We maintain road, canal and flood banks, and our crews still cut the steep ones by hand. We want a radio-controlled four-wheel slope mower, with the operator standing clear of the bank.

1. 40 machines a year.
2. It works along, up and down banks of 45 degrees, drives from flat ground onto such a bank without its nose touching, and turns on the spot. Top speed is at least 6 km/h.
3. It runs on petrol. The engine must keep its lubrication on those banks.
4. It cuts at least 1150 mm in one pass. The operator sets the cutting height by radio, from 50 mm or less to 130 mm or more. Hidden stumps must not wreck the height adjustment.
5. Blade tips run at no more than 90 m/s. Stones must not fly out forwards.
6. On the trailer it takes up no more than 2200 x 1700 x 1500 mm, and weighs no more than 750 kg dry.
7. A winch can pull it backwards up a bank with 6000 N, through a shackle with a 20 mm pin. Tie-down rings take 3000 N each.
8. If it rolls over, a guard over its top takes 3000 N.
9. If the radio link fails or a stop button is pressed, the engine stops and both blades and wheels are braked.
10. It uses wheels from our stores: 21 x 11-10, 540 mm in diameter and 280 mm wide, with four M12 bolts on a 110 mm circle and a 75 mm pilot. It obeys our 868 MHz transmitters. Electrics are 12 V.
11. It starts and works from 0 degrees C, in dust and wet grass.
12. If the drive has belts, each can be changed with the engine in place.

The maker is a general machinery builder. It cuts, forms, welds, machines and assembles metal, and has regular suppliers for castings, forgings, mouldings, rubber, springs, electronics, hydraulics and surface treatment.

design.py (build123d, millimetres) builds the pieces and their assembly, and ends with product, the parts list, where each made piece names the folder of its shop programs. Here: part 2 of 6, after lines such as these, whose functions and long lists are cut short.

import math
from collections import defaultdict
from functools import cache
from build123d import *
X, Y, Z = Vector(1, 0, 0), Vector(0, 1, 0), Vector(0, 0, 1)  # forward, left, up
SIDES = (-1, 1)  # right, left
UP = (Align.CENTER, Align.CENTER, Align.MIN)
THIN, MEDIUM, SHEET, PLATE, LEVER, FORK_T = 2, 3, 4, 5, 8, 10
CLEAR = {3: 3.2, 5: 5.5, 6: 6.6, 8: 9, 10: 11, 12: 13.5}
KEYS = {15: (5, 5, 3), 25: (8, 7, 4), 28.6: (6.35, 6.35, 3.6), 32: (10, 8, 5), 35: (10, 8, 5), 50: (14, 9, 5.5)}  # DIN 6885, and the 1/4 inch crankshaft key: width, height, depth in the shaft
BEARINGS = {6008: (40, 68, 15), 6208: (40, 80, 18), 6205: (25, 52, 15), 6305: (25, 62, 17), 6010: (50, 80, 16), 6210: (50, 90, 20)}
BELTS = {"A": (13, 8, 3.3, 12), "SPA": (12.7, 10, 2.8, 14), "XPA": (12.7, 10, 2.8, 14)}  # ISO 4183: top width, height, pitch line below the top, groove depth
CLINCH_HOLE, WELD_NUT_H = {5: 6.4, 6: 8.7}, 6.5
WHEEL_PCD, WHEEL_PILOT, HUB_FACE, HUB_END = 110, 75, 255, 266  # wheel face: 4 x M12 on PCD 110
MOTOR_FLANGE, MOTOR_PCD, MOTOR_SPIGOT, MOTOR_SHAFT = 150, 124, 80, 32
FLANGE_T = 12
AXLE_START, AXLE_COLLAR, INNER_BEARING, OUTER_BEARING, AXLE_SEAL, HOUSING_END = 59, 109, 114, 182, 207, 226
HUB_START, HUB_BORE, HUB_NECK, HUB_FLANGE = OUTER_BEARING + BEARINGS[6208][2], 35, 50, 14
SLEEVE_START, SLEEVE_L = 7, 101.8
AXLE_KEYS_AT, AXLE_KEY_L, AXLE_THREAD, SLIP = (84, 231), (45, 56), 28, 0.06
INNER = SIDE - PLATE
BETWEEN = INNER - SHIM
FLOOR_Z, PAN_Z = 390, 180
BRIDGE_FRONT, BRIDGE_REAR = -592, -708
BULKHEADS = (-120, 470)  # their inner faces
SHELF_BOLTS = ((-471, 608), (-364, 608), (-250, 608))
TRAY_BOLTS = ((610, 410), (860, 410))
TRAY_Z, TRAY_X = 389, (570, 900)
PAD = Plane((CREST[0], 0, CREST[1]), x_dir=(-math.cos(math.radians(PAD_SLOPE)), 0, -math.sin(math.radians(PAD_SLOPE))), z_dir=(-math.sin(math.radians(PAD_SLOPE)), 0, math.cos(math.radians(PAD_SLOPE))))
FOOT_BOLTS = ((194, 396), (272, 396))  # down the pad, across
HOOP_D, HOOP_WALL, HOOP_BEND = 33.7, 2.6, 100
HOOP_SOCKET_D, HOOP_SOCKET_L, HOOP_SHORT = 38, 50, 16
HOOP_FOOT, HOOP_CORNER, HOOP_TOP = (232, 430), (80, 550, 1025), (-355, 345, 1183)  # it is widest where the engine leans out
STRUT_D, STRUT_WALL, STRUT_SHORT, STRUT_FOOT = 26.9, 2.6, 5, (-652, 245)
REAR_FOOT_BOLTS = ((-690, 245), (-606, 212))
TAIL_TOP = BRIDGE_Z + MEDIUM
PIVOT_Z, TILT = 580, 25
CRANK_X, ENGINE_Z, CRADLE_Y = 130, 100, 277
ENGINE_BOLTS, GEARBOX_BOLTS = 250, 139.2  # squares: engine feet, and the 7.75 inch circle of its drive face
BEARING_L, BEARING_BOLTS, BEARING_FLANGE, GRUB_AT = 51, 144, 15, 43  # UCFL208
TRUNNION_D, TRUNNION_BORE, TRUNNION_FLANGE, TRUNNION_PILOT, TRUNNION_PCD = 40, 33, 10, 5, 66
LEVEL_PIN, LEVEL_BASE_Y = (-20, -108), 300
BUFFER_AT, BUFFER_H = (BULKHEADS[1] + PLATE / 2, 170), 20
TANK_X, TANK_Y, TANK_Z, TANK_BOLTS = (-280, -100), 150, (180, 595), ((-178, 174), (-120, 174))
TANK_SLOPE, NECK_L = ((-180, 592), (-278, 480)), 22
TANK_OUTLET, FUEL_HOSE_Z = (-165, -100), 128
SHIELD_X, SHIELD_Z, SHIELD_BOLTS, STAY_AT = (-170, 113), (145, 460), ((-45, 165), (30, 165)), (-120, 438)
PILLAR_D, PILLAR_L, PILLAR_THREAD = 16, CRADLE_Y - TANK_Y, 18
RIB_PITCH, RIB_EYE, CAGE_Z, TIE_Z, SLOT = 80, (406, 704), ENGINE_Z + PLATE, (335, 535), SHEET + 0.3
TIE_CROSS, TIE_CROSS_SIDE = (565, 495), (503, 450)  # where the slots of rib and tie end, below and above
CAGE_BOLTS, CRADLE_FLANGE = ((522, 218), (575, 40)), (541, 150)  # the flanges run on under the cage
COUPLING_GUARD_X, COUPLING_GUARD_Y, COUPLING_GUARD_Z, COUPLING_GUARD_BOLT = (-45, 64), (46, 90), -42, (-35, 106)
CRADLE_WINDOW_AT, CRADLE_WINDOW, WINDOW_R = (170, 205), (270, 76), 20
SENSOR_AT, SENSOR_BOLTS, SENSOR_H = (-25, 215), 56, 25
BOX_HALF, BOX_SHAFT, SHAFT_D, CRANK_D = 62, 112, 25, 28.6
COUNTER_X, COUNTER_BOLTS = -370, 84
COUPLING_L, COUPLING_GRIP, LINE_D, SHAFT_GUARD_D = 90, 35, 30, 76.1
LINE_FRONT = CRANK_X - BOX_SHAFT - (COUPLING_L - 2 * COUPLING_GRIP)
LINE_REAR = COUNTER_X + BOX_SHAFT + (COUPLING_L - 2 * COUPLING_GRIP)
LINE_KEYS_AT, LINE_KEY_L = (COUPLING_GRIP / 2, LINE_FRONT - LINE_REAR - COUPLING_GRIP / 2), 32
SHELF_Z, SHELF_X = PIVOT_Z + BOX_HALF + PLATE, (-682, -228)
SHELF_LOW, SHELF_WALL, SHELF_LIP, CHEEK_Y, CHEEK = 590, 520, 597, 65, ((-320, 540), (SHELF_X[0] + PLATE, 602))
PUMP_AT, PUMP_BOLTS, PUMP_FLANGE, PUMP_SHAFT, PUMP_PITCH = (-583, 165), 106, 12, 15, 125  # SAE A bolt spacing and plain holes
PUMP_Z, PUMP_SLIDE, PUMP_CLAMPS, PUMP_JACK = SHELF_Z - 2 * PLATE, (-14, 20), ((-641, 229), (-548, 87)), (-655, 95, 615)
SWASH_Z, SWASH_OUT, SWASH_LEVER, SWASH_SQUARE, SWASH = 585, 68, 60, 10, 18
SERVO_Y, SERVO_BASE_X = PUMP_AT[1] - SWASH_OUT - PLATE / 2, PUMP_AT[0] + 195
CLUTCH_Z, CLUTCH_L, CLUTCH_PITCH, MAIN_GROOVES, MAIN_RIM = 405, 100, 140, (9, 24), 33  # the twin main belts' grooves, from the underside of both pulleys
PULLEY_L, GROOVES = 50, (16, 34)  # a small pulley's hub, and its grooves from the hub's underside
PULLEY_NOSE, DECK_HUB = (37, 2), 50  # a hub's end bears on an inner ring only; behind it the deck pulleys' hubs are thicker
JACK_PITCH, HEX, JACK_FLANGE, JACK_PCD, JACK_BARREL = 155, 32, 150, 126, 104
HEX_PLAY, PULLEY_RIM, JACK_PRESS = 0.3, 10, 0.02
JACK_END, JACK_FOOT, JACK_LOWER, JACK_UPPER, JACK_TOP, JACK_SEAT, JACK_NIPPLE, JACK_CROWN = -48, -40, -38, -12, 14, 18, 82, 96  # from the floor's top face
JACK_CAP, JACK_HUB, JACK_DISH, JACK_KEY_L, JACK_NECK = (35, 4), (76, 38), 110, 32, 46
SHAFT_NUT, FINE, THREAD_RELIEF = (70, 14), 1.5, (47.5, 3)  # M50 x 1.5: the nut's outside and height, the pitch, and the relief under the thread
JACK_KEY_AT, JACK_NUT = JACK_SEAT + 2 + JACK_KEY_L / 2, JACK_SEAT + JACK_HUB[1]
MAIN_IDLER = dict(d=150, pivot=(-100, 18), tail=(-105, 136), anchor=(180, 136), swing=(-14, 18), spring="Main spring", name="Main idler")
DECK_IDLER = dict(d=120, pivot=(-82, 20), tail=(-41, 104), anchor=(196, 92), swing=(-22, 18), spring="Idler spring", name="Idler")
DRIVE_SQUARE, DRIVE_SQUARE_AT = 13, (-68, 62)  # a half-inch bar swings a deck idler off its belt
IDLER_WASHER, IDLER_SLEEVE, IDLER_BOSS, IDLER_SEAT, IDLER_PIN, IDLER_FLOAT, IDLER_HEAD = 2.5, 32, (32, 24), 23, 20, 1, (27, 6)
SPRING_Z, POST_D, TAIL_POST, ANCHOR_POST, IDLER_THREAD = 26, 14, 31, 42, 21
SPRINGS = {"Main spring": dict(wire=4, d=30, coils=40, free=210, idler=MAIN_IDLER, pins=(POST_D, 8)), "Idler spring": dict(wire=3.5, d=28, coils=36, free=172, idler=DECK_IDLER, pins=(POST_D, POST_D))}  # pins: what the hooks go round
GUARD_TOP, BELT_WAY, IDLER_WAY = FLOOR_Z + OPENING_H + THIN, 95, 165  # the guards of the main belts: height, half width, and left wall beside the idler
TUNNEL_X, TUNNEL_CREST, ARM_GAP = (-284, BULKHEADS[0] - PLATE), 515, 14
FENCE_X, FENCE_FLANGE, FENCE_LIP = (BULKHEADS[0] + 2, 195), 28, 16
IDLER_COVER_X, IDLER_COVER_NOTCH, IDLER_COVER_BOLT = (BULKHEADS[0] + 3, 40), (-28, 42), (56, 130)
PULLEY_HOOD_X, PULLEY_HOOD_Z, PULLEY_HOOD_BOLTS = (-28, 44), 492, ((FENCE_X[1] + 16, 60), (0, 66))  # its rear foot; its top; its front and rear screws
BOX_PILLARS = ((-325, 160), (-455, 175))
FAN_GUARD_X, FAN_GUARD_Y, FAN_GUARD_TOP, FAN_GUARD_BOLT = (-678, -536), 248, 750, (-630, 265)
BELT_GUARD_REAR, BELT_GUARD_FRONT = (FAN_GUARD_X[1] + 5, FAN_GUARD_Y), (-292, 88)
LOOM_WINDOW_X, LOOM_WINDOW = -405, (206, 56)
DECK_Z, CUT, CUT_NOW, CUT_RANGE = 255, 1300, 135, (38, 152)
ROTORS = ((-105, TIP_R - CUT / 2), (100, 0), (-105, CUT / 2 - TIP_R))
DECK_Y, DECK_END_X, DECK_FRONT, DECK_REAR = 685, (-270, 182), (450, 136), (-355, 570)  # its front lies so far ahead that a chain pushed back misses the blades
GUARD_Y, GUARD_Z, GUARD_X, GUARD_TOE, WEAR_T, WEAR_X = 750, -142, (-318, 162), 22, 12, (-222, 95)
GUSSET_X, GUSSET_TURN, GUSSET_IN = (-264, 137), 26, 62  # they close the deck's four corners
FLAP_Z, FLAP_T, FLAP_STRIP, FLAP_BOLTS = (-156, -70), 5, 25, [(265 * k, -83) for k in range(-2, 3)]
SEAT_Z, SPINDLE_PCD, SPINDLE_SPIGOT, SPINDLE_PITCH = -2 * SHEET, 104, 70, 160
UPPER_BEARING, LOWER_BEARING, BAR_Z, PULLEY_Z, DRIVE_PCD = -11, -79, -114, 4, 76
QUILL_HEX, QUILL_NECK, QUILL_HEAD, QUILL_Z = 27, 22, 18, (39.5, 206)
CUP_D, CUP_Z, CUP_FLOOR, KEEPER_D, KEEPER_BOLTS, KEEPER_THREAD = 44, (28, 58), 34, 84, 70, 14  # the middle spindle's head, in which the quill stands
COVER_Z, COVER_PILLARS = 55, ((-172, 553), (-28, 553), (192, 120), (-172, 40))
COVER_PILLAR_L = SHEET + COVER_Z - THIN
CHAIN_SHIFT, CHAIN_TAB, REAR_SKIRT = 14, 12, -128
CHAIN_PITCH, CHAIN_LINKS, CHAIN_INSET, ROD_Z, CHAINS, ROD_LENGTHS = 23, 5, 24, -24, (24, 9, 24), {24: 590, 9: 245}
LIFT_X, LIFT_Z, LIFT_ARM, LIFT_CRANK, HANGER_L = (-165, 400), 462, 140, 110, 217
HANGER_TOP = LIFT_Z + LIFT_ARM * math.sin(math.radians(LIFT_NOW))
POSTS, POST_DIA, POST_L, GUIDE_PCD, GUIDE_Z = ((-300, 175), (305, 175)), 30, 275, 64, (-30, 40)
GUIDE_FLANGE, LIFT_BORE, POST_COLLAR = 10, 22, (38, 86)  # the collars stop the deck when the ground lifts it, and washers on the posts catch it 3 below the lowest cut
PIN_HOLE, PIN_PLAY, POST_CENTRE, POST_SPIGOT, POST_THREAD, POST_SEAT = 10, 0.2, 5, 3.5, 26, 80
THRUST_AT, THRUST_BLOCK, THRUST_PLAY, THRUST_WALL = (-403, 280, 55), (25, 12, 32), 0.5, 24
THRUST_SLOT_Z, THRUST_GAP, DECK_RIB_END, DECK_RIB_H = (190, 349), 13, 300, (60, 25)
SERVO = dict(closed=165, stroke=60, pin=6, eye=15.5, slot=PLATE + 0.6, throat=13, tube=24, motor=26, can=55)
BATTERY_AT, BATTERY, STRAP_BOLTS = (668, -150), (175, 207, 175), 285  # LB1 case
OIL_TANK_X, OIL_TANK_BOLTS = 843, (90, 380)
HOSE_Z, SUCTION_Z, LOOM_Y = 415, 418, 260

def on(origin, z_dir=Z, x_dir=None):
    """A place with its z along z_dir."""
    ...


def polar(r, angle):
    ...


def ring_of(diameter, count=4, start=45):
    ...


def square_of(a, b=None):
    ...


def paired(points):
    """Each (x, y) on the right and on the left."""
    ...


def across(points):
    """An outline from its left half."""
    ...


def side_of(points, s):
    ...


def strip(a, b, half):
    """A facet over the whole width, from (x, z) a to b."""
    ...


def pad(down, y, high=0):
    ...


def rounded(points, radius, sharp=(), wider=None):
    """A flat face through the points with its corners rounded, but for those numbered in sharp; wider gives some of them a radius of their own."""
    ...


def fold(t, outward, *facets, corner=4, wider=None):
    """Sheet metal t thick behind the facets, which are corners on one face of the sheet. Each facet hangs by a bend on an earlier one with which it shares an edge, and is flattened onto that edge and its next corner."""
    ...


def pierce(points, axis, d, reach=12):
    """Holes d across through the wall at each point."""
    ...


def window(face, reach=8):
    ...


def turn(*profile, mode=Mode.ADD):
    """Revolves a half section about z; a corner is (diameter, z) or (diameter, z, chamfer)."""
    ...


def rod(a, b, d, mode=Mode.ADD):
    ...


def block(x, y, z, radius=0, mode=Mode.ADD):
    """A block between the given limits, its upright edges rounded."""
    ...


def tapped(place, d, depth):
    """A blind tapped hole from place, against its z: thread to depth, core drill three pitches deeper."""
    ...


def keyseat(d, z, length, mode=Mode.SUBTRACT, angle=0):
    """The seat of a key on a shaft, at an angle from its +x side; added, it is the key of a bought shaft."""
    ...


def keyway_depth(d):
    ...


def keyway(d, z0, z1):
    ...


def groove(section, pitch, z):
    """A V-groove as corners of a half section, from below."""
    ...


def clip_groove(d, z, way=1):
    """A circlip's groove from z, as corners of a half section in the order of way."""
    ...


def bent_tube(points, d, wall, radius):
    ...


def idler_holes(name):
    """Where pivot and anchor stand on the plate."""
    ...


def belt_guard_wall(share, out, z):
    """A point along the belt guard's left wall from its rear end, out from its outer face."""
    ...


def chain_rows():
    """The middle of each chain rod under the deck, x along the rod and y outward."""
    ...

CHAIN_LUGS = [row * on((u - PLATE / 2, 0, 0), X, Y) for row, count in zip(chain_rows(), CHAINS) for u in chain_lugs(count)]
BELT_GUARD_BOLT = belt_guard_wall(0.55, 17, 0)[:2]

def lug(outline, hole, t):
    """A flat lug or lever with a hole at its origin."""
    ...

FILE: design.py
@cache
def make_tray():
    edge = [(x, BETWEEN, TRAY_Z - SHEET) for x in TRAY_X]
    with BuildPart() as tray:
        add(fold(SHEET, -Z, across(edge), *[side_of(edge + [(x, BETWEEN, TRAY_Z + 38) for x in reversed(TRAY_X)], s) for s in SIDES]))
        pierce([(x, s * INNER, z) for s in SIDES for x, z in TRAY_BOLTS], Y, CLEAR[8])
        pierce([(OIL_TANK_X + u, v, TRAY_Z) for u, v in square_of(*OIL_TANK_BOLTS)] + [(BATTERY_AT[0], BATTERY_AT[1] + s * STRAP_BOLTS / 2, TRAY_Z) for s in SIDES], Z, CLEAR[8])
        window(rounded([(x, y, TRAY_Z) for x, y in ((600, 30), (740, 30), (740, 280), (600, 280))], 20))
    return tray.part


@cache
def make_battery_strap():
    x, y, top = BATTERY[0] / 2 + THIN, BATTERY[1] / 2 + THIN, BATTERY[2] + THIN
    line = [(y, top), (STRAP_BOLTS / 2 - 18, THIN), (STRAP_BOLTS / 2 + 14, THIN)]
    facets = [across([(-x, 15, top), (-15, 15, top), (-15, y, top), (15, y, top), (15, 15, top), (x, 15, top)])]
    for s in SIDES:
        facets += [side_of([(-15, *a), (15, *a), (15, *b), (-15, *b)], s) for a, b in zip(line, line[1:])] + [strip((s * x, top), (s * x, top - 25), 15)]
    with BuildPart() as strap:
        add(fold(THIN, Z, *facets))
        pierce([(0, s * STRAP_BOLTS / 2, 0) for s in SIDES], Z, CLEAR[8])
    return strap.part


# ======== Hoop ========


def hoop_line():
    """The hoop's centre line, from the right foot to the left."""
    return [Vector(p) for p in across([pad(*HOOP_FOOT, PLATE), HOOP_CORNER, HOOP_TOP])[::-1]]


def strut_line(s):
    return Vector(STRUT_FOOT[0], s * STRUT_FOOT[1], TAIL_TOP + PLATE), Vector(HOOP_TOP[0], s * STRUT_FOOT[1], HOOP_TOP[2])


def strut_plane(s):
    """A strut's own frame: z from its foot to the hoop, x on its upper side."""
    foot, top = strut_line(s)
    along = (top - foot).normalized()
    return Plane(foot, x_dir=Z - along * along.Z, z_dir=along)


def socket_plane(s):
    """A hoop socket's own frame: z from its foot up the leg, x on its upper side."""
    foot, corner = hoop_line()[::-s][:2]
    along = (corner - foot).normalized()
    return Plane(foot, x_dir=PAD.z_dir - along * along.dot(PAD.z_dir), z_dir=along)


def hoop_path():
    """The line that is bent; its square ends stand in the sockets."""
    right, left = (socket_plane(s).from_local_coords((0, 0, HOOP_SHORT)) for s in SIDES)
    return [right, *hoop_line()[1:-1], left]


@cache
def make_hoop():
    return bent_tube(hoop_path(), HOOP_D, HOOP_WALL, HOOP_BEND)


SOCKET_MITRE = socket_plane(1).z_dir.get_angle(PAD.z_dir)


@cache
def make_hoop_socket():  # a bent tube's end can't be mitred
    with BuildPart() as socket:
        with Locations((0, 0, -HOOP_SOCKET_D)):
            add(tube(HOOP_SOCKET_D, THIN, HOOP_SOCKET_L + HOOP_SOCKET_D))
        split(bisect_by=Plane((0, 0, 0), z_dir=Z.rotate(Axis.Y, SOCKET_MITRE)))
    return socket.part


STRUT_L, STRUT_MITRE, SADDLE_D = math.dist(*strut_line(1)), strut_plane(1).z_dir.get_angle(Z), HOOP_D + 0.3


@cache
def make_strut():
    with BuildPart() as strut:
        with Locations((0, 0, -STRUT_D)):
            add(tube(STRUT_D, STRUT_WALL, STRUT_L + STRUT_D - STRUT_SHORT))
        split(bisect_by=Plane((0, 0, 0), z_dir=Z.rotate(Axis.Y, STRUT_MITRE)))
        pierce([(0, 0, STRUT_L)], Y, SADDLE_D, STRUT_D)
    return strut.part


@cache
def make_front_foot():
    with BuildPart() as foot:
        extrude(rounded([(178, 380), (288, 380), (288, 460), (212, 460), (178, 416)], 6), PLATE, dir=Z)
        with Locations(*FOOT_BOLTS):
            Hole(CLEAR[8] / 2)
        with Locations(HOOP_FOOT):
            Hole(3)  # vent
    return foot.part


FOOT_HEEL, FOOT_TOE = Vector(BRIDGE_REAR + 4, 226), Vector(-620, 197)  # a rear foot's inner edge


@cache
def make_foot_tie():
    with BuildPart() as tie:
        extrude(rounded(across([tuple(FOOT_HEEL + (FOOT_TOE - FOOT_HEEL) * share) for share in (0.06, 0.34)]), 2), PLATE, dir=Z)
    return tie.part


@cache
def make_rear_foot():
    with BuildPart() as foot:
        extrude(rounded([FOOT_HEEL, FOOT_TOE, (BRIDGE_FRONT, 197), (BRIDGE_FRONT, 266), (BRIDGE_REAR + 4, 266)], 6), PLATE, dir=Z)
        with Locations(*REAR_FOOT_BOLTS):
            Hole(CLEAR[8] / 2)
        with Locations(STRUT_FOOT):
            Hole(3)  # vent
    return foot.part




@cache
def make_axle_housing():
    with BuildPart() as housing:
        turn((MOTOR_SPIGOT, 0, 0.5), (MOTOR_FLANGE, 0, 1), (MOTOR_FLANGE, FLANGE_T, 1), (96, FLANGE_T), (96, HOUSING_END, 1), (80, HOUSING_END, 1),
             *clip_groove(80, HUB_START)[::-1], (80, OUTER_BEARING), (68, OUTER_BEARING, 0.5), (68, INNER_BEARING - 4), (64, INNER_BEARING - 4), (64, 6), (MOTOR_SPIGOT, 6))
        with Locations(*ring_of(MOTOR_PCD)):
            Hole(CLEAR[10] / 2)
    return housing.part


@cache
def make_axle():
    end = HUB_END - 3
    with BuildPart() as axle:
        turn((0, AXLE_START), (MOTOR_SHAFT - SLIP, AXLE_START, 1), (MOTOR_SHAFT - SLIP, AXLE_COLLAR), (47, AXLE_COLLAR, 0.5), (47, INNER_BEARING, 0.5), (40, INNER_BEARING), (40, HUB_START - 1, 1),
             (HUB_BORE - SLIP, HUB_START - 1), (HUB_BORE - SLIP, end, 1), (0, end))
        for d, z, length in zip((MOTOR_SHAFT, HUB_BORE), AXLE_KEYS_AT, AXLE_KEY_L):
            keyseat(d, z, length)
        tapped(Pos(0, 0, end), 12, AXLE_THREAD)
    return axle.part


def spacer(bore, outside, length):
    with BuildPart() as ring:
        turn((bore, 0, 0.5), (outside, 0, 0.5), (outside, length, 0.5), (bore, length, 0.5))
    return ring.part


@cache
def make_axle_spacer():
    return spacer(40.5, 48, OUTER_BEARING - INNER_BEARING - BEARINGS[6008][2])


@cache
def make_drive_sleeve():
    with BuildPart() as sleeve:
        add(spacer(MOTOR_SHAFT, 52, SLEEVE_L))
        keyway(MOTOR_SHAFT, 0, SLEEVE_L)
    return sleeve.part


@cache
def make_hub():
    back, shield = HUB_FACE - HUB_FLANGE, AXLE_SEAL + 11  # the shield runs inside the housing's lip and keeps grass off the seal
    with BuildPart() as hub:
        turn((HUB_BORE, HUB_START, 0.5), (HUB_NECK, HUB_START, 1), (HUB_NECK, shield), (78, shield, 0.5), (78, back), (140, back, 1), (140, HUB_FACE, 1), (WHEEL_PILOT, HUB_FACE), (WHEEL_PILOT, HUB_END, 1), (HUB_BORE, HUB_END, 0.5))
        keyway(HUB_BORE, HUB_START, HUB_END)
        with Locations((0, 0, HUB_FACE)), Locations(*ring_of(WHEEL_PCD)):
            Hole(12 / 2)  # M12
    return hub.part


def end_washer(d, t, screw):
    with BuildPart() as washer:
        Cylinder(d / 2, t, align=UP)
        Hole(CLEAR[screw] / 2)
    return washer.part


@cache
def make_hub_washer():
    return end_washer(56, LEVER, 12)


@cache
def make_end_washer():
    return end_washer(40, PLATE, 10)


# ======== Cradle, fuel tank and cage; their origin is on the levelling axis ========


@cache
def make_cradle():
    low = ENGINE_Z - PLATE
    end, high = CRADLE_FLANGE
    edge = [(-150, CRADLE_Y, low), (end, CRADLE_Y, low)]
    flange = edge + [(x, CRADLE_Y, z) for x, z in ((end, 125), (end - 25, high), (160, high), (125, 135), (85, 135), (52, 182), (-68, 182), (-100, 135), (-150, 135))]
    with BuildPart() as cradle:
        add(fold(PLATE, -Z, across([(-200, 200, low), *edge, (615, 170, low)]), *[side_of(flange, s) for s in SIDES], corner=8))
        top = lambda points: [(x, y, ENGINE_Z) for x, y in points]
        pierce(top([(CRANK_X, 0)]), Z, 60)
        pierce(top([(CRANK_X + u, v) for side in (ENGINE_BOLTS, GEARBOX_BOLTS) for u, v in square_of(side)]), Z, CLEAR[10])
        pierce(top(paired([*TANK_BOLTS, *CAGE_BOLTS, BUFFER_AT, COUPLING_GUARD_BOLT])), Z, CLEAR[8])
        pierce(top([(SENSOR_AT[0] + s * SENSOR_BOLTS / 2, SENSOR_AT[1]) for s in SIDES]), Z, CLEAR[5])
        pierce([(x, s * CRADLE_Y, z) for s in SIDES for x, z in SHIELD_BOLTS], Y, CLEAR[8])
        with BuildSketch(Plane.XY.offset(ENGINE_Z)):
            with Locations(*paired([CRADLE_WINDOW_AT])):
                RectangleRounded(*CRADLE_WINDOW, WINDOW_R)  # cables, oil drain
            for x, wide in ((350, 250), (462, 160)):
                with Locations((x, 0)):
                    RectangleRounded(66, wide, WINDOW_R)  # cooling air
        extrude(amount=-PLATE, mode=Mode.SUBTRACT)
    return cradle.part


def end_plate(lever):
    """x across the machine, y up."""
    top = ENGINE_Z - PLATE
    half, (y, z) = [(175, top), (175, top - 15), (52, -22)], LEVEL_PIN
    foot = [(y + 13, z + 24), (y + 13, z - 14), (y - 15, z - 14), (y - 21, z + 14)] if lever else [(24, -50), (-24, -50)]
    with BuildPart() as plate:
        extrude(rounded(half + foot + [(-u, v) for u, v in reversed(half)], 8), LEVER, dir=Z)
        Hole(44.3 / 2)
        with Locations(*ring_of(TRUNNION_PCD)):
            Hole(CLEAR[8] / 2)
        if lever:
            with Locations(LEVEL_PIN):
                Hole((PIN_HOLE + PIN_PLAY) / 2)
    return plate.part


@cache
def make_cradle_lever():
    return end_plate(True)


@cache
def make_cradle_end():
    return end_plate(False)


@cache
def make_trunnion():
    end = TRUNNION_FLANGE + BEARING_L - 1
    with BuildPart() as trunnion:
        turn((TRUNNION_BORE, -TRUNNION_PILOT, 0.5), (44, -TRUNNION_PILOT, 0.5), (44, 0), (88, 0, 0.5), (88, TRUNNION_FLANGE, 0.5), (TRUNNION_D, TRUNNION_FLANGE), (TRUNNION_D, end, 1), (TRUNNION_BORE, end, 0.5))
        with Locations(*ring_of(TRUNNION_PCD)):
            Hole(8 / 2)  # M8
    return trunnion.part


@cache
def make_coupling_guard():  # its walls flare, so that the brake's punch comes out
    (rear, front), (narrow, wide), low, top = COUPLING_GUARD_X, COUPLING_GUARD_Y, COUPLING_GUARD_Z, ENGINE_Z - PLATE - THIN
    point = lambda x, z: (x, narrow + (wide - narrow) * (z - low) / (top - low), z)
    edge, heel = [point(x, low) for x in COUPLING_GUARD_X], [point(x, top) for x in (rear + 26, rear)]
    wall = edge + [point(front, top - 14), point(rear + 38, top - 14), *heel]
    foot = heel + [(x, COUPLING_GUARD_BOLT[1] + 12, top) for x, _, _ in reversed(heel)]
    with BuildPart() as guard:
        add(fold(THIN, -Z, across(edge), *[side_of(f, s) for s in SIDES for f in (wall, foot)], corner=2))
        pierce([(u, v, top) for u, v in paired([COUPLING_GUARD_BOLT])], Z, CLEAR[8])
        pierce([point(LINE_FRONT - COUPLING_GRIP / 2, 0)], Y.rotate(Axis.X, -math.degrees(math.atan2(wide - narrow, top - low))), 11)  # for the key of the coupling's grub screw
    return guard.part


def filler_place():
    a, b = (Vector(x, 0, z) for x, z in TANK_SLOPE)
    return on(a + (b - a) * 0.6, (a - b).cross(Y), Y)


@cache
def make_tank_front():
    line = [(TANK_X[1] - 2, ENGINE_Z + 6), (TANK_X[1] - 2, TANK_SLOPE[0][1]), *TANK_SLOPE]
    with BuildPart() as shell:
        add(fold(THIN, X, *[strip(a, b, TANK_Y - MEDIUM) for a, b in zip(line, line[1:])], corner=0.5))
        pierce([filler_place().position], filler_place().z_axis.direction, 44)
        pierce([(TANK_X[1], TANK_OUTLET[1], FUEL_HOSE_Z)], X, 20)  # fuel hose
    return shell.part


@cache
def make_tank_back():
    line = [(TANK_X[1] - 2 - THIN, TANK_Z[0] + 3), (TANK_SLOPE[1][0] + 1.5, TANK_Z[0] + 3), (TANK_SLOPE[1][0] + 1.5, TANK_SLOPE[1][1] - 1.4)]
    with BuildPart() as shell:
        add(fold(THIN, -Z, *[strip(a, b, TANK_Y - MEDIUM) for a, b in zip(line, line[1:])], corner=0.5))
        pierce([(*TANK_OUTLET, TANK_Z[0])], Z, 8)
    return shell.part


@cache
def make_tank_side(s):
    sole = ENGINE_Z + MEDIUM
    edge = [(TANK_X[1], TANK_Y, sole), (-198, TANK_Y, sole)]
    wall = edge + [(x, TANK_Y, z) for x, z in ((-198, 135), (TANK_X[0], TANK_Z[0]), (TANK_X[0], TANK_Z[1]), (TANK_X[1], TANK_Z[1]))]
    with BuildPart() as side:
        add(fold(MEDIUM, Y * s, side_of(wall, s), side_of(edge + [(-198, 190, sole), (TANK_X[1], 190, sole)], s)))
        pierce([(x, s * y, sole) for x, y in TANK_BOLTS], Z, CLEAR[8])
    return side.part


def pillar(length):
    with BuildPart() as piece:
        Cylinder(PILLAR_D / 2, length, align=UP)
        tapped(Pos(0, 0, length), 8, PILLAR_THREAD)
    return piece.part


@cache
def make_pillar():
    return pillar(PILLAR_L)


@cache
def make_shield(s):
    y = CRADLE_Y + THIN
    rear, front = ([(x, y, z) for z in SHIELD_Z] for x in SHIELD_X)
    lip = lambda edge: edge + [(edge[0][0], y - 22, z) for z in reversed(SHIELD_Z)]
    with BuildPart() as shield:
        add(fold(THIN, Y * s, side_of(rear + front[::-1], s), side_of(lip(rear), s), side_of(lip(front), s)))
        pierce([(x, s * y, z) for x, z in (*SHIELD_BOLTS, STAY_AT)], Y, CLEAR[8])
    return shield.part


def rib(outline, crossings):
    """x forward, y up; slotted from behind for the two ties."""
    with BuildPart() as piece:
        extrude(rounded(outline, 60, sharp=(0, len(outline) - 1)), SHEET, dir=Z)
        for x, z in zip(crossings, TIE_Z):
            block((x - 60, x), (z + (SHEET - SLOT) / 2, z + (SHEET + SLOT) / 2), (0, SHEET), mode=Mode.SUBTRACT)
    return piece.part


RIB_INSIDE, RIB_OUTSIDE = [(537, CAGE_Z), (537, 345), (519, 452), (455, 560)], [(593, 445), (608, 333), (608, CAGE_Z)]


def make_tall_rib():
    with BuildPart() as piece:
        add(rib([*RIB_INSIDE, (376, 722), (412, 728), (523, 590), *RIB_OUTSIDE], TIE_CROSS))
        with Locations(RIB_EYE):
            Hole(10 / 2)
    return piece.part


@cache
def make_short_rib():
    return rib([*RIB_INSIDE, (412, 622), (446, 636), (535, 545), *RIB_OUTSIDE], TIE_CROSS)


@cache
def make_side_rib():
    return rib([(475, CAGE_Z), (475, 345), (468, 432), (412, 566), (456, 570), (534, 426), (541, 335), (541, CAGE_Z)], TIE_CROSS_SIDE)


def cage_tie(level):
    middle, side, end = TIE_CROSS[level], TIE_CROSS_SIDE[level], 3 * RIB_PITCH + 12
    with BuildPart() as tie:
        extrude(rounded(across([(middle + 18, 180), (side + 16, 228), (side + 16, end), (side - 16, end), (side - 16, 215), (middle - 18, 165)]), 6), SHEET, dir=Z)
        for k in range(-3, 4):
            x = side if abs(k) == 3 else middle
            block((x, x + 30), (k * RIB_PITCH - SLOT / 2, k * RIB_PITCH + SLOT / 2), (0, SHEET), mode=Mode.SUBTRACT)
    return tie.part


@cache
def make_lower_tie():
    return cage_tie(0)


@cache
def make_upper_tie():
    return cage_tie(1)


@cache
def make_cage_foot():
    with BuildPart() as foot:
        extrude(rounded(across([(615, 170), (560, 250), (468, 250), (468, 228), (520, 180), (528, 160)]), 8), PLATE, dir=Z)
        with Locations(*paired(CAGE_BOLTS)):
            Hole(CLEAR[8] / 2)
    return foot.part


# ======== Transmission ========


@cache
def make_line_shaft():
    length = LINE_FRONT - LINE_REAR
    with BuildPart() as shaft:
        turn((0, 0), (SHAFT_D, 0, 1), (SHAFT_D, COUPLING_GRIP), (LINE_D, COUPLING_GRIP), (LINE_D, length - COUPLING_GRIP), (SHAFT_D, length - COUPLING_GRIP), (SHAFT_D, length, 1), (0, length))
        for z in LINE_KEYS_AT:
            keyseat(SHAFT_D, z, LINE_KEY_L)
    return shaft.part

@cache
def make_shelf():
    (rear, front), end = SHELF_X, BETWEEN - 18
    edge, slide, middle = [(x, BETWEEN, SHELF_Z) for x in SHELF_X], PUMP_SLIDE[1] - PUMP_SLIDE[0], sum(PUMP_SLIDE) / 2
    side = edge + [(front - 16, BETWEEN, SHELF_Z - 20), (front - 8, BETWEEN, SHELF_LOW), (rear + 16, BETWEEN, SHELF_LOW), (rear + 16, BETWEEN, SHELF_Z - 20)]
    wall = across([edge[1], (front, end, SHELF_Z - 20), (front, end, SHELF_LOW), (front, 200, SHELF_LOW), (front, CHEEK_Y + 10, SHELF_WALL)])
    lip = across([edge[0], (rear, end, SHELF_Z - 20), (rear, end, SHELF_LIP)])
    with BuildPart() as shelf:
        add(fold(PLATE, Z, across(edge), wall, lip, *[side_of(side, s) for s in SIDES], corner=6))
        pierce([(x, s * INNER, z) for s in SIDES for x, z in SHELF_BOLTS], Y, CLEAR[8])
        pierce([(front, 0, PIVOT_Z)], X, SHAFT_GUARD_D + 0.2)
        pierce([(rear, s * PUMP_JACK[1], PUMP_JACK[2]) for s in SIDES], X, CLEAR[8])
        with BuildSketch(Plane.XY.offset(SHELF_Z)):
            with Locations((COUNTER_X, 0)):
                Circle(24)
                with GridLocations(COUNTER_BOLTS, COUNTER_BOLTS, 2, 2):
                    Circle(CLEAR[10] / 2)
            with Locations((middle, 0)):  # the pump plates slide back to tighten the belts
                with Locations(*paired([PUMP_AT])):
                    RectangleRounded(slide + 24, PUMP_BOLTS + 26, 10)
                with Locations(*paired(PUMP_CLAMPS)):
                    SlotCenterToCenter(slide, CLEAR[8])
            with Locations((LOOM_WINDOW_X, LOOM_Y)):
                RectangleRounded(*LOOM_WINDOW, WINDOW_R)
            with Locations(*paired([FAN_GUARD_BOLT, BELT_GUARD_BOLT])):
                Circle(CLEAR[8] / 2)
            with Locations((-560, 0)), GridLocations(0, 15, 1, 8):
                SlotOverall(190, 8)  # air from the fans
        extrude(amount=-PLATE, mode=Mode.SUBTRACT)
    return shelf.part


@cache
def make_shelf_cheek():  # x forward, y up; one stands on each side of the gearbox, which the main belt pulls at from far below
    (rear, front), top, clear = (SHELF_X[0] + PLATE, SHELF_X[1] - PLATE), SHELF_Z - PLATE, 2 * PLATE
    with BuildPart() as cheek:
        extrude(rounded([(rear, top - clear), (rear + clear, top), (front - clear, top), (front, top - clear), (front, CHEEK[0][1]), *CHEEK], 3), PLATE, dir=Z)
    return cheek.part


SHAFT_GUARD_L = BULKHEADS[0] - SHELF_X[1] - 3


@cache
def make_shaft_guard():
    return tube(SHAFT_GUARD_D, THIN, SHAFT_GUARD_L)


@cache
def make_pump_plate(s):  # carries a pump and its actuator, so that neutral stays when the belt is tightened
    (x, y, z), top, front = PUMP_JACK, PUMP_Z + PLATE, SERVO_BASE_X + 14
    edge = [(x, y - 20, top), (x, y + 20, top)]
    outline = [(-636, 119), (-636, 205), (-654, 215), (-654, 243), (-565, 243), (-525, 190), (-500, 112), (front, 108), (front, 80), (-520, y - 20)]
    with BuildPart() as plate:
        add(fold(PLATE, Z, side_of(edge + [(*p, top) for p in outline], s), side_of(edge + [(u, v, z - 13) for u, v, _ in reversed(edge)], s)))
        pierce([(PUMP_AT[0], s * PUMP_AT[1], top)], Z, 34)
        pierce([(PUMP_AT[0], s * PUMP_AT[1] + k * PUMP_BOLTS / 2, top) for k in SIDES], Z, CLEAR[10])
        pierce([(u, s * v, top) for u, v in PUMP_CLAMPS], Z, CLEAR[8])
        pierce([(x, s * y, z)], X, CLEAR[8], 6)
    return plate.part


@cache
def make_belt_tunnel():  # welded in, from the clutch to the rear bulkhead; the belts are passed through it, and the idler arm swings under its left wall
    (rear, front), y, top = TUNNEL_X, BELT_WAY, GUARD_TOP
    right, left = [(x, -y, top) for x in TUNNEL_X], [(rear, y, top), (front - 3, IDLER_WAY, top)]
    under = lambda edge, share, z: (*[a + (b - a) * share for a, b in zip(*edge)][:2], z)
    walls = [right + [under(right, 1, FLOOR_Z), under(right, 0.04, FLOOR_Z), under(right, 0.04, top - 12)],
             left + [under(left, *p) for p in ((0.99, top - 12), (0.99, FLOOR_Z + ARM_GAP), (0.24, FLOOR_Z + ARM_GAP), (0.24, FLOOR_Z), (0.04, FLOOR_Z), (0.04, top - 12))]]
    with BuildPart() as tunnel:
        add(fold(THIN, Z, right + [(front, IDLER_WAY - 12, top)] + left[::-1], across([left[0], (rear, y - 6, top + 12), (rear, y - 6, TUNNEL_CREST)]), *walls, corner=1))
    return tunnel.part


@cache
def make_belt_fence():  # welded on round the floor pulley; the idler cover rests on its lip, and the hood on its flange
    (rear, front), y, top, tall, crest = FENCE_X, BELT_WAY, GUARD_TOP, PULLEY_HOOD_X[1], PULLEY_HOOD_Z - THIN
    corner = lambda s: [(front, s * y, z) for z in (FLOOR_Z, top - 9)]
    brim, lip = across([(front, y - 8, top - THIN)]), [(x, -y, top) for x in (tall - 14, rear)]
    right = corner(-1) + [(x, -y, z) for x, z in ((front - 7, top - 2), (front - 7, crest), (tall - 4, crest), (tall - 4, top - 8))] + lip + [(rear, -y, FLOOR_Z)]
    left = corner(1) + [(x, y, z) for x, z in ((front - 9, top), (tall - 2, top), (tall - 2, FLOOR_Z))]
    with BuildPart() as fence:
        add(fold(THIN, X, corner(1) + brim + corner(-1)[::-1], right, left, brim + [(front + FENCE_FLANGE, v, z) for _, v, z in reversed(brim)],
                 lip + [(x, FENCE_LIP - y, top) for x, _, _ in reversed(lip)], corner=1))
        pierce([(u, v, top) for u, v in paired(PULLEY_HOOD_BOLTS[:1])], Z, CLEAR[8])
    return fence.part


COVER_TOP = GUARD_TOP + THIN


@cache
def make_idler_cover():  # with the hood off, it slides forward from under the levelling actuator; its notch passes the floor sleeve
    (rear, front), (deep, half), top, sole, right = IDLER_COVER_X, IDLER_COVER_NOTCH, COVER_TOP, FLOOR_Z + THIN, MEDIUM - BELT_WAY
    side, end = [(x, IDLER_WAY, top) for x in IDLER_COVER_X], [(front, y, top) for y in (IDLER_WAY, BELT_WAY + 3)]
    heel = [(front, y, sole) for y in (BELT_WAY + 3, IDLER_WAY - 5)]
    roof = side + end[1:] + [(x, y, top) for x, y in ((front - 8, BELT_WAY - 3), (front - 8, half), (deep, half), (deep, -half), (front - 8, -half), (front - 8, right), (rear, right))]
    with BuildPart() as cover:
        add(fold(THIN, Z, roof, side + [(front - 4, IDLER_WAY, top - 12), (front - 4, IDLER_WAY, sole), (rear, IDLER_WAY, sole)], end + heel + [(front, IDLER_WAY - 5, top - 12)],
                 heel + [(IDLER_COVER_BOLT[0] + 12, y, sole) for _, y, _ in reversed(heel)], corner=1))
        with BuildSketch(Plane.XY.offset(top)), Locations((-45, 125)), GridLocations(0, 14, 1, 4):
            SlotOverall(110, 6)  # cooling air
        extrude(amount=-THIN, mode=Mode.SUBTRACT)
        pierce([(*IDLER_COVER_BOLT, sole)], Z, CLEAR[8])
        pierce([(u, v, top) for u, v in paired(PULLEY_HOOD_BOLTS[1:])], Z, CLINCH_HOLE[6])
    return cover.part


@cache
def make_pulley_hood():  # open to the right, where the fence closes it: with its four screws out it slides off to the left
    (heel, rear), front, top, sole, ends = PULLEY_HOOD_X, FENCE_X[1], PULLEY_HOOD_Z, COVER_TOP + THIN, (MEDIUM - BELT_WAY, BELT_WAY)
    edge = lambda x, z, short=0: [(x, ends[0], z), (x, ends[1] - short, z)]
    band = lambda a, b: a + b[::-1]
    wall = lambda x, z: edge(x, top) + [(x, ends[1] - 4, top - 12)] + edge(x, z, 4)[::-1]
    end = [(x, ends[1], z) for x, z in ((rear, top), (front, top), (front - 4, top - 12), (front - 4, COVER_TOP - 1), (rear + 4, COVER_TOP - 1), (rear + 4, top - 12))]
    with BuildPart() as hood:
        add(fold(THIN, Z, band(edge(rear, top), edge(front, top)), wall(rear, sole), wall(front, COVER_TOP), end,
                 band(edge(rear, sole, 4), edge(heel, sole, 4)), band(edge(front, COVER_TOP, 4), edge(front + FENCE_FLANGE, COVER_TOP, 4)), corner=1))
        with BuildSketch(Plane.XY.offset(top)), Locations(*paired([((rear + front) / 2, 60)])), GridLocations(0, 14, 1, 3):
            SlotOverall(120, 6)  # cooling air
        extrude(amount=-THIN, mode=Mode.SUBTRACT)
        for bolt, d in zip(PULLEY_HOOD_BOLTS, (8, 6)):
            pierce([(u, v, COVER_TOP) for u, v in paired([bolt])], Z, CLEAR[d])
    return hood.part


@cache
def make_fan_guard():  # open to the front: with its two screws out it slides off to the rear
    (rear, front), y, top, sole = FAN_GUARD_X, FAN_GUARD_Y, FAN_GUARD_TOP, SHELF_Z + THIN
    edge, heel = [(x, y, top) for x in FAN_GUARD_X], [(x, y, sole) for x in (front, rear + 4)]
    wall = edge + heel + [(rear + 4, y, top - 12)]
    foot = heel + [(x, FAN_GUARD_BOLT[1] + 14, sole) for x, _, _ in reversed(heel)]
    with BuildPart() as guard:
        add(fold(THIN, Z, across(edge), across([edge[0], (rear, y - 4, top - 12), (rear, y - 4, sole)]), *[side_of(f, s) for s in SIDES for f in (wall, foot)], corner=2))
        with BuildSketch(Plane.XY.offset(top)), Locations(*paired([((rear + front) / 2, PUMP_AT[1])])), GridLocations(0, 14, 1, 10):
            SlotOverall(116, 8)
        extrude(amount=-THIN, mode=Mode.SUBTRACT)
        pierce([(x, y, sole) for x, y in paired([FAN_GUARD_BOLT])], Z, CLEAR[8])
    return guard.part


@cache
def make_belt_guard():  # open to the rear, where the pump belts go in
    (x, y), top, sole, point = BELT_GUARD_FRONT, FAN_GUARD_TOP, SHELF_Z + THIN, belt_guard_wall
    edge, heel = [point(0, 0, top), point(1, 0, top)], [point(0.7, 0, sole), point(0.4, 0, sole)]
    wall = edge + [point(0.99, 0, top - 12), point(0.99, 0, sole + 7), point(0.72, 0, sole + 7), *heel, point(0.38, 0, sole + 7), point(0, 0, sole + 7)]
    foot = heel + [point(0.4, 31, sole), point(0.7, 31, sole)]
    with BuildPart() as guard:
        add(fold(THIN, Z, across(edge), across([edge[1], (x, y - 3, top - 12), (x, y - 3, sole)]), *[side_of(f, s) for s in SIDES for f in (wall, foot)], corner=2))
        pierce([(u, v, top) for u, v in paired(BOX_PILLARS[1:])], Z, PILLAR_D + 3)
        pierce([(u, v, sole) for u, v in paired([BELT_GUARD_BOLT])], Z, CLEAR[8])
    return guard.part


@cache
def make_servo_lug():  # it is the pump plate's rib too
    up = PUMP_Z - SWASH_Z + SWASH_LEVER
    return lug([(-7, -8), (12, -8), (12, up), (-142, up), (-142, up - 12), (-7, 30)], SERVO["pin"] + PIN_PLAY, PLATE)


@cache
def make_swash_lever():
    with BuildPart() as lever:
        extrude(rounded([(-15, 14), (-15, -12), (-7, -SWASH_LEVER + 10), (-7, -SWASH_LEVER - 8), (7, -SWASH_LEVER - 8), (7, -SWASH_LEVER + 10), (15, -12), (15, 14)], 6), PLATE, dir=Z)
        Box(SWASH_SQUARE + 0.2, SWASH_SQUARE + 0.2, 3 * PLATE, mode=Mode.SUBTRACT)
        with Locations((0, -SWASH_LEVER)):
            Hole((SERVO["pin"] + PIN_PLAY) / 2)
    return lever.part


def pulley_rim(section, pitch, grooves):
    """The grooved rim, as corners of a half section from below."""
    rim = pitch + 2 * BELTS[section][2]
    return [(rim, grooves[0] - PULLEY_RIM, 0.5), *[p for z in grooves for p in groove(section, pitch, z)], (rim, grooves[-1] + PULLEY_RIM, 0.5)]


def hub_end(hub, z, way):
    """From a hub's end at z into the pulley, as corners of a half section."""
    nose, long = PULLEY_NOSE
    return [(nose, z, 0.5), *[(nose, z + way * long), (hub, z + way * long, 0.5)] * (hub > nose)]


def pulley(section, pitch, bore, grooves, hub=PULLEY_NOSE[0]):
    """A pulley with a single groove is turned over for the upper belt."""
    rim = pulley_rim(section, pitch, grooves)
    with BuildPart() as piece:
        turn((bore, 0, 0.5), *hub_end(hub, 0, 1), (hub, rim[0][1]), *rim, (hub, rim[-1][1]), *hub_end(hub, PULLEY_L, -1)[::-1], (bore, PULLEY_L, 0.5))
        keyway(bore, 0, PULLEY_L)
    return piece.part


@cache
def make_counter_pulley():
    return pulley("XPA", PUMP_PITCH, SHAFT_D, GROOVES)


@cache
def make_pump_pulley():
    return pulley("XPA", PUMP_PITCH, PUMP_SHAFT, GROOVES[:1])


@cache
def make_middle_pulley():
    rim, (seat, top) = pulley_rim("A", SPINDLE_PITCH, GROOVES), (z - PULLEY_Z for z in CUP_Z)
    with BuildPart() as piece:
        turn((SHAFT_D, 0, 0.5), *hub_end(DECK_HUB, 0, 1), (DECK_HUB, rim[0][1]), *rim, (KEEPER_D, rim[-1][1]), (KEEPER_D, top, 0.5), (CUP_D + 0.4, top, 0.5), (CUP_D + 0.4, seat), (SHAFT_D, seat, 0.5))
        Box(2 * keyway_depth(SHAFT_D), KEYS[SHAFT_D][0], seat, align=UP, mode=Mode.SUBTRACT)  # two keyways
        for s in SIDES:
            tapped(Pos(s * KEEPER_BOLTS / 2, 0, top), 6, KEEPER_THREAD)
    return piece.part


@cache
def make_outer_pulley():
    return pulley("A", SPINDLE_PITCH, SHAFT_D, GROOVES[:1], DECK_HUB)


JACK_RELIEF = [(d, JACK_NUT + 1 - k * THREAD_RELIEF[1]) for d, k in ((50 + JACK_PRESS, 1), (THREAD_RELIEF[0], 1), (THREAD_RELIEF[0], 0), (50, 0))]
JACK_THREAD_END = JACK_NUT + SHAFT_NUT[1] + 2


@cache
def make_floor_sleeve():  # origin on the floor's top face; the quill's upper head slides in its greased hexagon; the pulley is pressed on, keyed and clamped by a nut
    shoulder, (cap, deep) = JACK_UPPER + BEARINGS[6210][2], JACK_CAP
    with BuildPart() as sleeve:
        turn((QUILL_HEX, JACK_END, 1), (50, JACK_END, 1), *clip_groove(50, JACK_LOWER, -1)[::-1], (50, shoulder), (60, shoulder), (60, JACK_SEAT), (50 + JACK_PRESS, JACK_SEAT), *JACK_RELIEF,
             (50, JACK_THREAD_END, 1), (JACK_NECK, JACK_THREAD_END), (JACK_NECK, JACK_CROWN, 1), (cap, JACK_CROWN, 0.5), (cap, JACK_CROWN - deep), (QUILL_HEX, JACK_CROWN - deep))
        hexagon(QUILL_HEX + HEX_PLAY, JACK_END, JACK_CROWN, Mode.SUBTRACT, start=30)  # a flat lies under the keyseat
        keyseat(50, JACK_KEY_AT, JACK_KEY_L)
        rod((0, 0, JACK_NIPPLE), (-30, 0, JACK_NIPPLE), 6, Mode.SUBTRACT)  # M6, grease nipple
    return sleeve.part


def main_rim(pitch):
    """The rim for the twin main belts, as corners of a half section from below."""
    rim = pitch + 2 * BELTS["SPA"][2]
    return [(rim, 0, 0.5), *[p for z in MAIN_GROOVES for p in groove("SPA", pitch, z)], (rim, MAIN_RIM, 0.5)]


JACK_RIM_Z = CLUTCH_Z - FLOOR_Z


@cache
def make_floor_pulley():  # its underside is dished over the housing
    hub, seat, top = JACK_HUB[0], JACK_SEAT - JACK_RIM_Z, JACK_NUT - JACK_RIM_Z
    with BuildPart() as piece:
        turn((50, seat, 1), (JACK_DISH, seat), (JACK_DISH, 0, 0.5), *main_rim(JACK_PITCH), (hub, MAIN_RIM), (hub, top, 0.5), (50, top, 0.5))
        keyway(50, seat, top)
    return piece.part


@cache
def make_floor_housing():
    under = -SHEET - FLANGE_T
    with BuildPart() as housing:
        turn((80, JACK_FOOT, 2), (JACK_BARREL, JACK_FOOT, 1), (JACK_BARREL, under), (JACK_FLANGE, under, 1), (JACK_FLANGE, -SHEET, 1), (JACK_BARREL, -SHEET), (JACK_BARREL, JACK_TOP + 2, 1), (90, JACK_TOP + 2, 1),
             *clip_groove(90, JACK_UPPER + BEARINGS[6210][2])[::-1], (90, JACK_UPPER), (80, JACK_UPPER, 0.5))
        with Locations(*ring_of(JACK_PCD)):
            Hole(8 / 2)  # M8
    return housing.part


@cache
def make_floor_spacer():
    return spacer(50.5, 58, JACK_UPPER - JACK_LOWER - BEARINGS[6010][2])


def idler_arm(size, outline):
    """Origin at the pulley."""
    with BuildPart() as arm:
        extrude(rounded(outline, 12), LEVER, dir=Z)
        with Locations((0, 0), size["tail"]):
            Hole(8 / 2)  # M8
        with Locations(size["pivot"]):
            Hole(IDLER_BOSS[0] / 2 + 0.15)
    return arm.part


@cache
def make_main_idler_arm():
    (px, py), (tx, ty) = MAIN_IDLER["pivot"], MAIN_IDLER["tail"]
    return idler_arm(MAIN_IDLER, [(18, -18), (18, 14), (px + 24, py + 24), (tx + 13, ty + 14), (tx - 13, ty + 14), (px - 25, py - 22), (-14, -18)])


@cache
def make_idler_arm():
    (px, py), (tx, ty) = DECK_IDLER["pivot"], DECK_IDLER["tail"]
    with BuildPart() as arm:
        add(idler_arm(DECK_IDLER, [(18, -18), (18, 14), (tx - 2, py + 24), (tx + 16, ty + 13), (tx - 14, ty + 13), (px - 27, py + 9), (px - 22, py - 22), (-14, -18)]))
        with Locations(DRIVE_SQUARE_AT):
            Box(DRIVE_SQUARE, DRIVE_SQUARE, 3 * LEVER, mode=Mode.SUBTRACT)
    return arm.part


@cache
def make_idler_boss():
    return spacer(IDLER_SEAT, *IDLER_BOSS)


IDLER_PIN_L = IDLER_BOSS[1] + IDLER_FLOAT


@cache
def make_idler_pin():  # a screw from below draws it down on its washer; the boss turns free under its head
    flats, top = IDLER_HEAD[0], IDLER_PIN_L + IDLER_HEAD[1]
    with BuildPart() as pin:
        turn((0, 0), (IDLER_PIN - SLIP, 0, 0.5), (IDLER_PIN - SLIP, IDLER_PIN_L), (flats + 5, IDLER_PIN_L), (flats + 5, top, 2.5), (0, top))
        hexagon(flats, 0, top, Mode.INTERSECT)
        tapped(Rot(180, 0, 0), 10, IDLER_THREAD)
    return pin.part


def hooks_of(name):
    """From a spring's ends to the middles of tail post and anchor."""
    return [(SPRINGS[name]["wire"] + pin) / 2 for pin in SPRINGS[name]["pins"]]


def spring_length(name):
    idler = SPRINGS[name]["idler"]
    return math.dist(idler["tail"], idler["anchor"]) + sum(hooks_of(name))


@cache
def make_spring(name):
    size, (near, far), length = SPRINGS[name], hooks_of(name), spring_length(name)
    with BuildPart() as spring:
        Cylinder(size["d"] / 2, length, align=UP)
        Hole(size["d"] / 2 - size["wire"])
        for z, pin in zip((near, length - far), size["pins"]):
            pierce([(0, 0, z)], Y, pin + 0.05, size["d"])  # the hooks
    return spring.part


# ======== Cutting deck; its origin is on its top face ========


def guard_place(s):
    """The inner face of a side guard at the middle of its lower edge, y up the guard."""
    rise = Vector(0, s * (DECK_Y - GUARD_Y), -GUARD_Z)
    return on((sum(GUARD_X) / 2, s * GUARD_Y, GUARD_Z), X.cross(rise) * s, X * s) * Pos(0, 0, SHEET)


@cache
def make_deck():
    # The seams between the rear skirts are welded shut; they are drawn as they leave the brake
    front, shoulder, heel, rear = (*DECK_FRONT, 0), (DECK_END_X[1], DECK_Y, 0), (DECK_END_X[0], DECK_Y, 0), (*DECK_REAR, 0)
    below = lambda p, z: (p[0], p[1], z)
    inset = lambda a, b, z: below(tuple(Vector(a) + (Vector(b) - Vector(a)).normalized() * (3 if a[0] < 0 else 10)), z)
    skirt = lambda a, b, z: [a, b, inset(b, a, z), inset(a, b, z)]
    mirrored = lambda p: (p[0], -p[1], p[2])
    guard = [shoulder, heel, (GUARD_X[0], GUARD_Y, GUARD_Z), (GUARD_X[1], GUARD_Y, GUARD_Z)]
    with BuildPart() as deck:
        add(fold(SHEET, Z, across([front, shoulder, heel, rear]), skirt(front, mirrored(front), -32), skirt(rear, mirrored(rear), REAR_SKIRT),
                 *[side_of(f, s) for s in SIDES for f in (guard, skirt(front, shoulder, -32), skirt(heel, rear, GUARD_Z))], corner=6, wider={p: GUARD_TOE for p in (guard[3], mirrored(guard[3]))}))
        with BuildSketch():
            with Locations(*ROTORS):
                Circle(SPINDLE_SPIGOT / 2 + 0.25)
                with Locations(*ring_of(SPINDLE_PCD)):
                    Circle(CLEAR[8] / 2)
            for holes, d in zip(zip(idler_holes("right"), idler_holes("left")), (10, 8)):
                with Locations(*holes):
                    Circle(CLEAR[d] / 2)
            with Locations(*paired(POSTS)):
                Circle(20.3 / 2)
            with Locations(*paired(COVER_PILLARS)):
                Circle(PILLAR_D / 2 + 0.15)
        extrude(amount=-SHEET, mode=Mode.SUBTRACT)
        with Locations(*[place * Pos(-CHAIN_TAB / 2, -ROD_Z, (PLATE + 0.6) / 2) for place in CHAIN_LUGS]):
            Box(CHAIN_TAB + 0.6, 3 * SHEET, PLATE + 0.6, mode=Mode.SUBTRACT)  # each chain lug's tab is set against one side of its slot
        pierce([(DECK_REAR[0], y, z) for y, z in FLAP_BOLTS], X, CLEAR[6])
        # The chain rods go in endwise, through a hole in each guard and a notch in the left skirt
        for s, row in zip((1, -1), chain_rows()[::2]):
            wall = Plane(guard_place(s) * Pos(0, 0, -SHEET / 2))
            pierce([wall.intersect(row.x_axis)], wall.z_dir, 15)
        wall = Plane(chain_rows()[0] * on((0, CHAIN_INSET - SHEET / 2, 0), Y, X))
        with BuildSketch(Plane(wall.intersect(chain_rows()[1].x_axis) - Z * 5, x_dir=wall.x_dir, z_dir=wall.z_dir)):
            RectangleRounded(34, 20, 3)
        extrude(amount=SHEET, both=True, mode=Mode.SUBTRACT)
    return deck.part


@cache
def make_wear_bar():  # with the guard it makes the 16 mm edge
    half = (WEAR_X[1] - WEAR_X[0]) / 2
    with BuildPart() as bar:
        extrude(rounded([(-half, 0), (half, 0), (half, 36), (-half, 36)], 4), WEAR_T, dir=Z)
    return bar.part


GUARD_FLARE = math.atan2(GUARD_Y - DECK_Y, -GUARD_Z)


def gusset_place(end, s):
    """A corner gusset at the rear (-1) or front (1): from the corner between deck and guard, x runs out along it and y up."""
    out, y = Vector(-end * polar(1, GUSSET_TURN)[1], s * polar(1, GUSSET_TURN)[0]), DECK_Y + SHEET * (math.tan(GUARD_FLARE) - 1 / math.cos(GUARD_FLARE))
    return on((GUSSET_X[end > 0], s * y, -SHEET), out.cross(Z), out) * Pos(0, 0, -SHEET * (end == s))


@cache
def make_corner_gusset():
    slope, low = math.tan(GUARD_FLARE) / math.cos(math.radians(GUSSET_TURN)), GUARD_Z + SHEET
    with BuildPart() as gusset:
        extrude(rounded([(-GUSSET_IN, 0), (-8, 0), (8 * slope, -8), (-low * slope, low), (-GUSSET_IN, low)], 2), SHEET, dir=Z)
    return gusset.part


def flap_piece(low, high, t):
    """A strip along the rear skirt: x across the machine, y up."""
    half = DECK_REAR[1] - 12
    with BuildPart() as piece:
        extrude(rounded([(-half, low), (half, low), (half, high), (-half, high)], 5), t, dir=Z)
        with Locations(*FLAP_BOLTS):
            Hole(CLEAR[6] / 2)
    return piece.part


@cache
def make_rear_flap():
    return flap_piece(*FLAP_Z, FLAP_T)


@cache
def make_flap_strip():
    return flap_piece(FLAP_Z[1] - FLAP_STRIP, FLAP_Z[1], MEDIUM)


@cache
def make_spindle_seat():
    with BuildPart() as seat:
        Cylinder(95, SHEET, align=UP)
        Hole(SPINDLE_SPIGOT / 2 + 0.25)
        with Locations(*ring_of(SPINDLE_PCD)):
            Hole(CLEAR[8] / 2)
    return seat.part


@cache
def make_post_seat():
    return end_washer(POST_SEAT, LEVER, 12)


@cache
def make_deck_lug():
    down = DECK_Z - HANGER_TOP + HANGER_L
    return lug([(-20, down), (20, down), (15, 8), (8, 15), (-8, 15), (-15, 8)], 8, LEVER)  # M8


@cache
def make_thrust_lug():  # x forward, y up; it grips the deck's rear edge, and two make a fork round a slide block
    (x, _, z), skirt, deep = THRUST_AT, DECK_REAR[0], DECK_RIB_H[0]
    with BuildPart() as piece:
        extrude(rounded([(skirt, 0), (skirt + 40, 0), (skirt + 40, 14), (x + 10, z + 14), (x - 14, z + 14), (x - 14, z - 10), (skirt - 12, -deep), (skirt, -deep)], 6, sharp=(0, 1, 7)), LEVER, dir=Z)
        with Locations((x, z)):
            Hole((PIN_HOLE + PIN_PLAY) / 2)
    return piece.part


@cache
def make_slide_block():  # origin at its pin
    with BuildPart() as piece:
        Box(*THRUST_BLOCK)
        pierce([(0, 0, 0)], Y, PIN_HOLE + PIN_PLAY)
    return piece.part


@cache
def make_deck_rib():  # x forward, y up; it leads the push from the thrust lugs along the deck, well above the rotors
    (deep, shallow), skirt = DECK_RIB_H, DECK_REAR[0] + SHEET
    with BuildPart() as piece:
        extrude(rounded([(skirt + 8, -SHEET), (DECK_RIB_END, -SHEET), (DECK_RIB_END - shallow, -shallow), (skirt + 120, -deep), (skirt, -deep), (skirt, -SHEET - 8)], 2), LEVER, dir=Z)
    return piece.part


@cache
def make_chain_lug():  # welded to the deck's top and to its skirt; the middle rod goes in under its nose
    top, skirt = -SHEET - ROD_Z, CHAIN_INSET - SHEET
    with BuildPart() as piece:
        with BuildSketch():
            add(rounded([(-16, top), (-11, -11), (10.5, -11), (10.5, 5), (skirt, 5), (skirt, top - 5), (skirt - 5, top)], 3, sharp=(0, 4, 5, 6)))
            with Locations((0, top)):
                Rectangle(CHAIN_TAB, SHEET - 1, align=(Align.MAX, Align.MIN))
            Circle(CLEAR[8] / 2, mode=Mode.SUBTRACT)
        extrude(amount=PLATE)
    return piece.part


@cache
def make_guide_post():
    with BuildPart() as post:
        turn((0, -POST_SPIGOT), (20, -POST_SPIGOT, 0.5), (20, 0), (POST_COLLAR[0], 0, 0.5), (*POST_COLLAR, 0.5), (POST_DIA - 0.1, POST_COLLAR[1]), (POST_DIA - 0.1, POST_L, 2), (0, POST_L))
        tapped(on((0, 0, -POST_SPIGOT), -Z), 12, POST_THREAD)
        tapped(Pos(0, 0, POST_L), 10, POST_THREAD)
    return post.part


@cache
def make_cover_pillar():  # stands through the deck, flush with its underside
    return pillar(COVER_PILLAR_L)
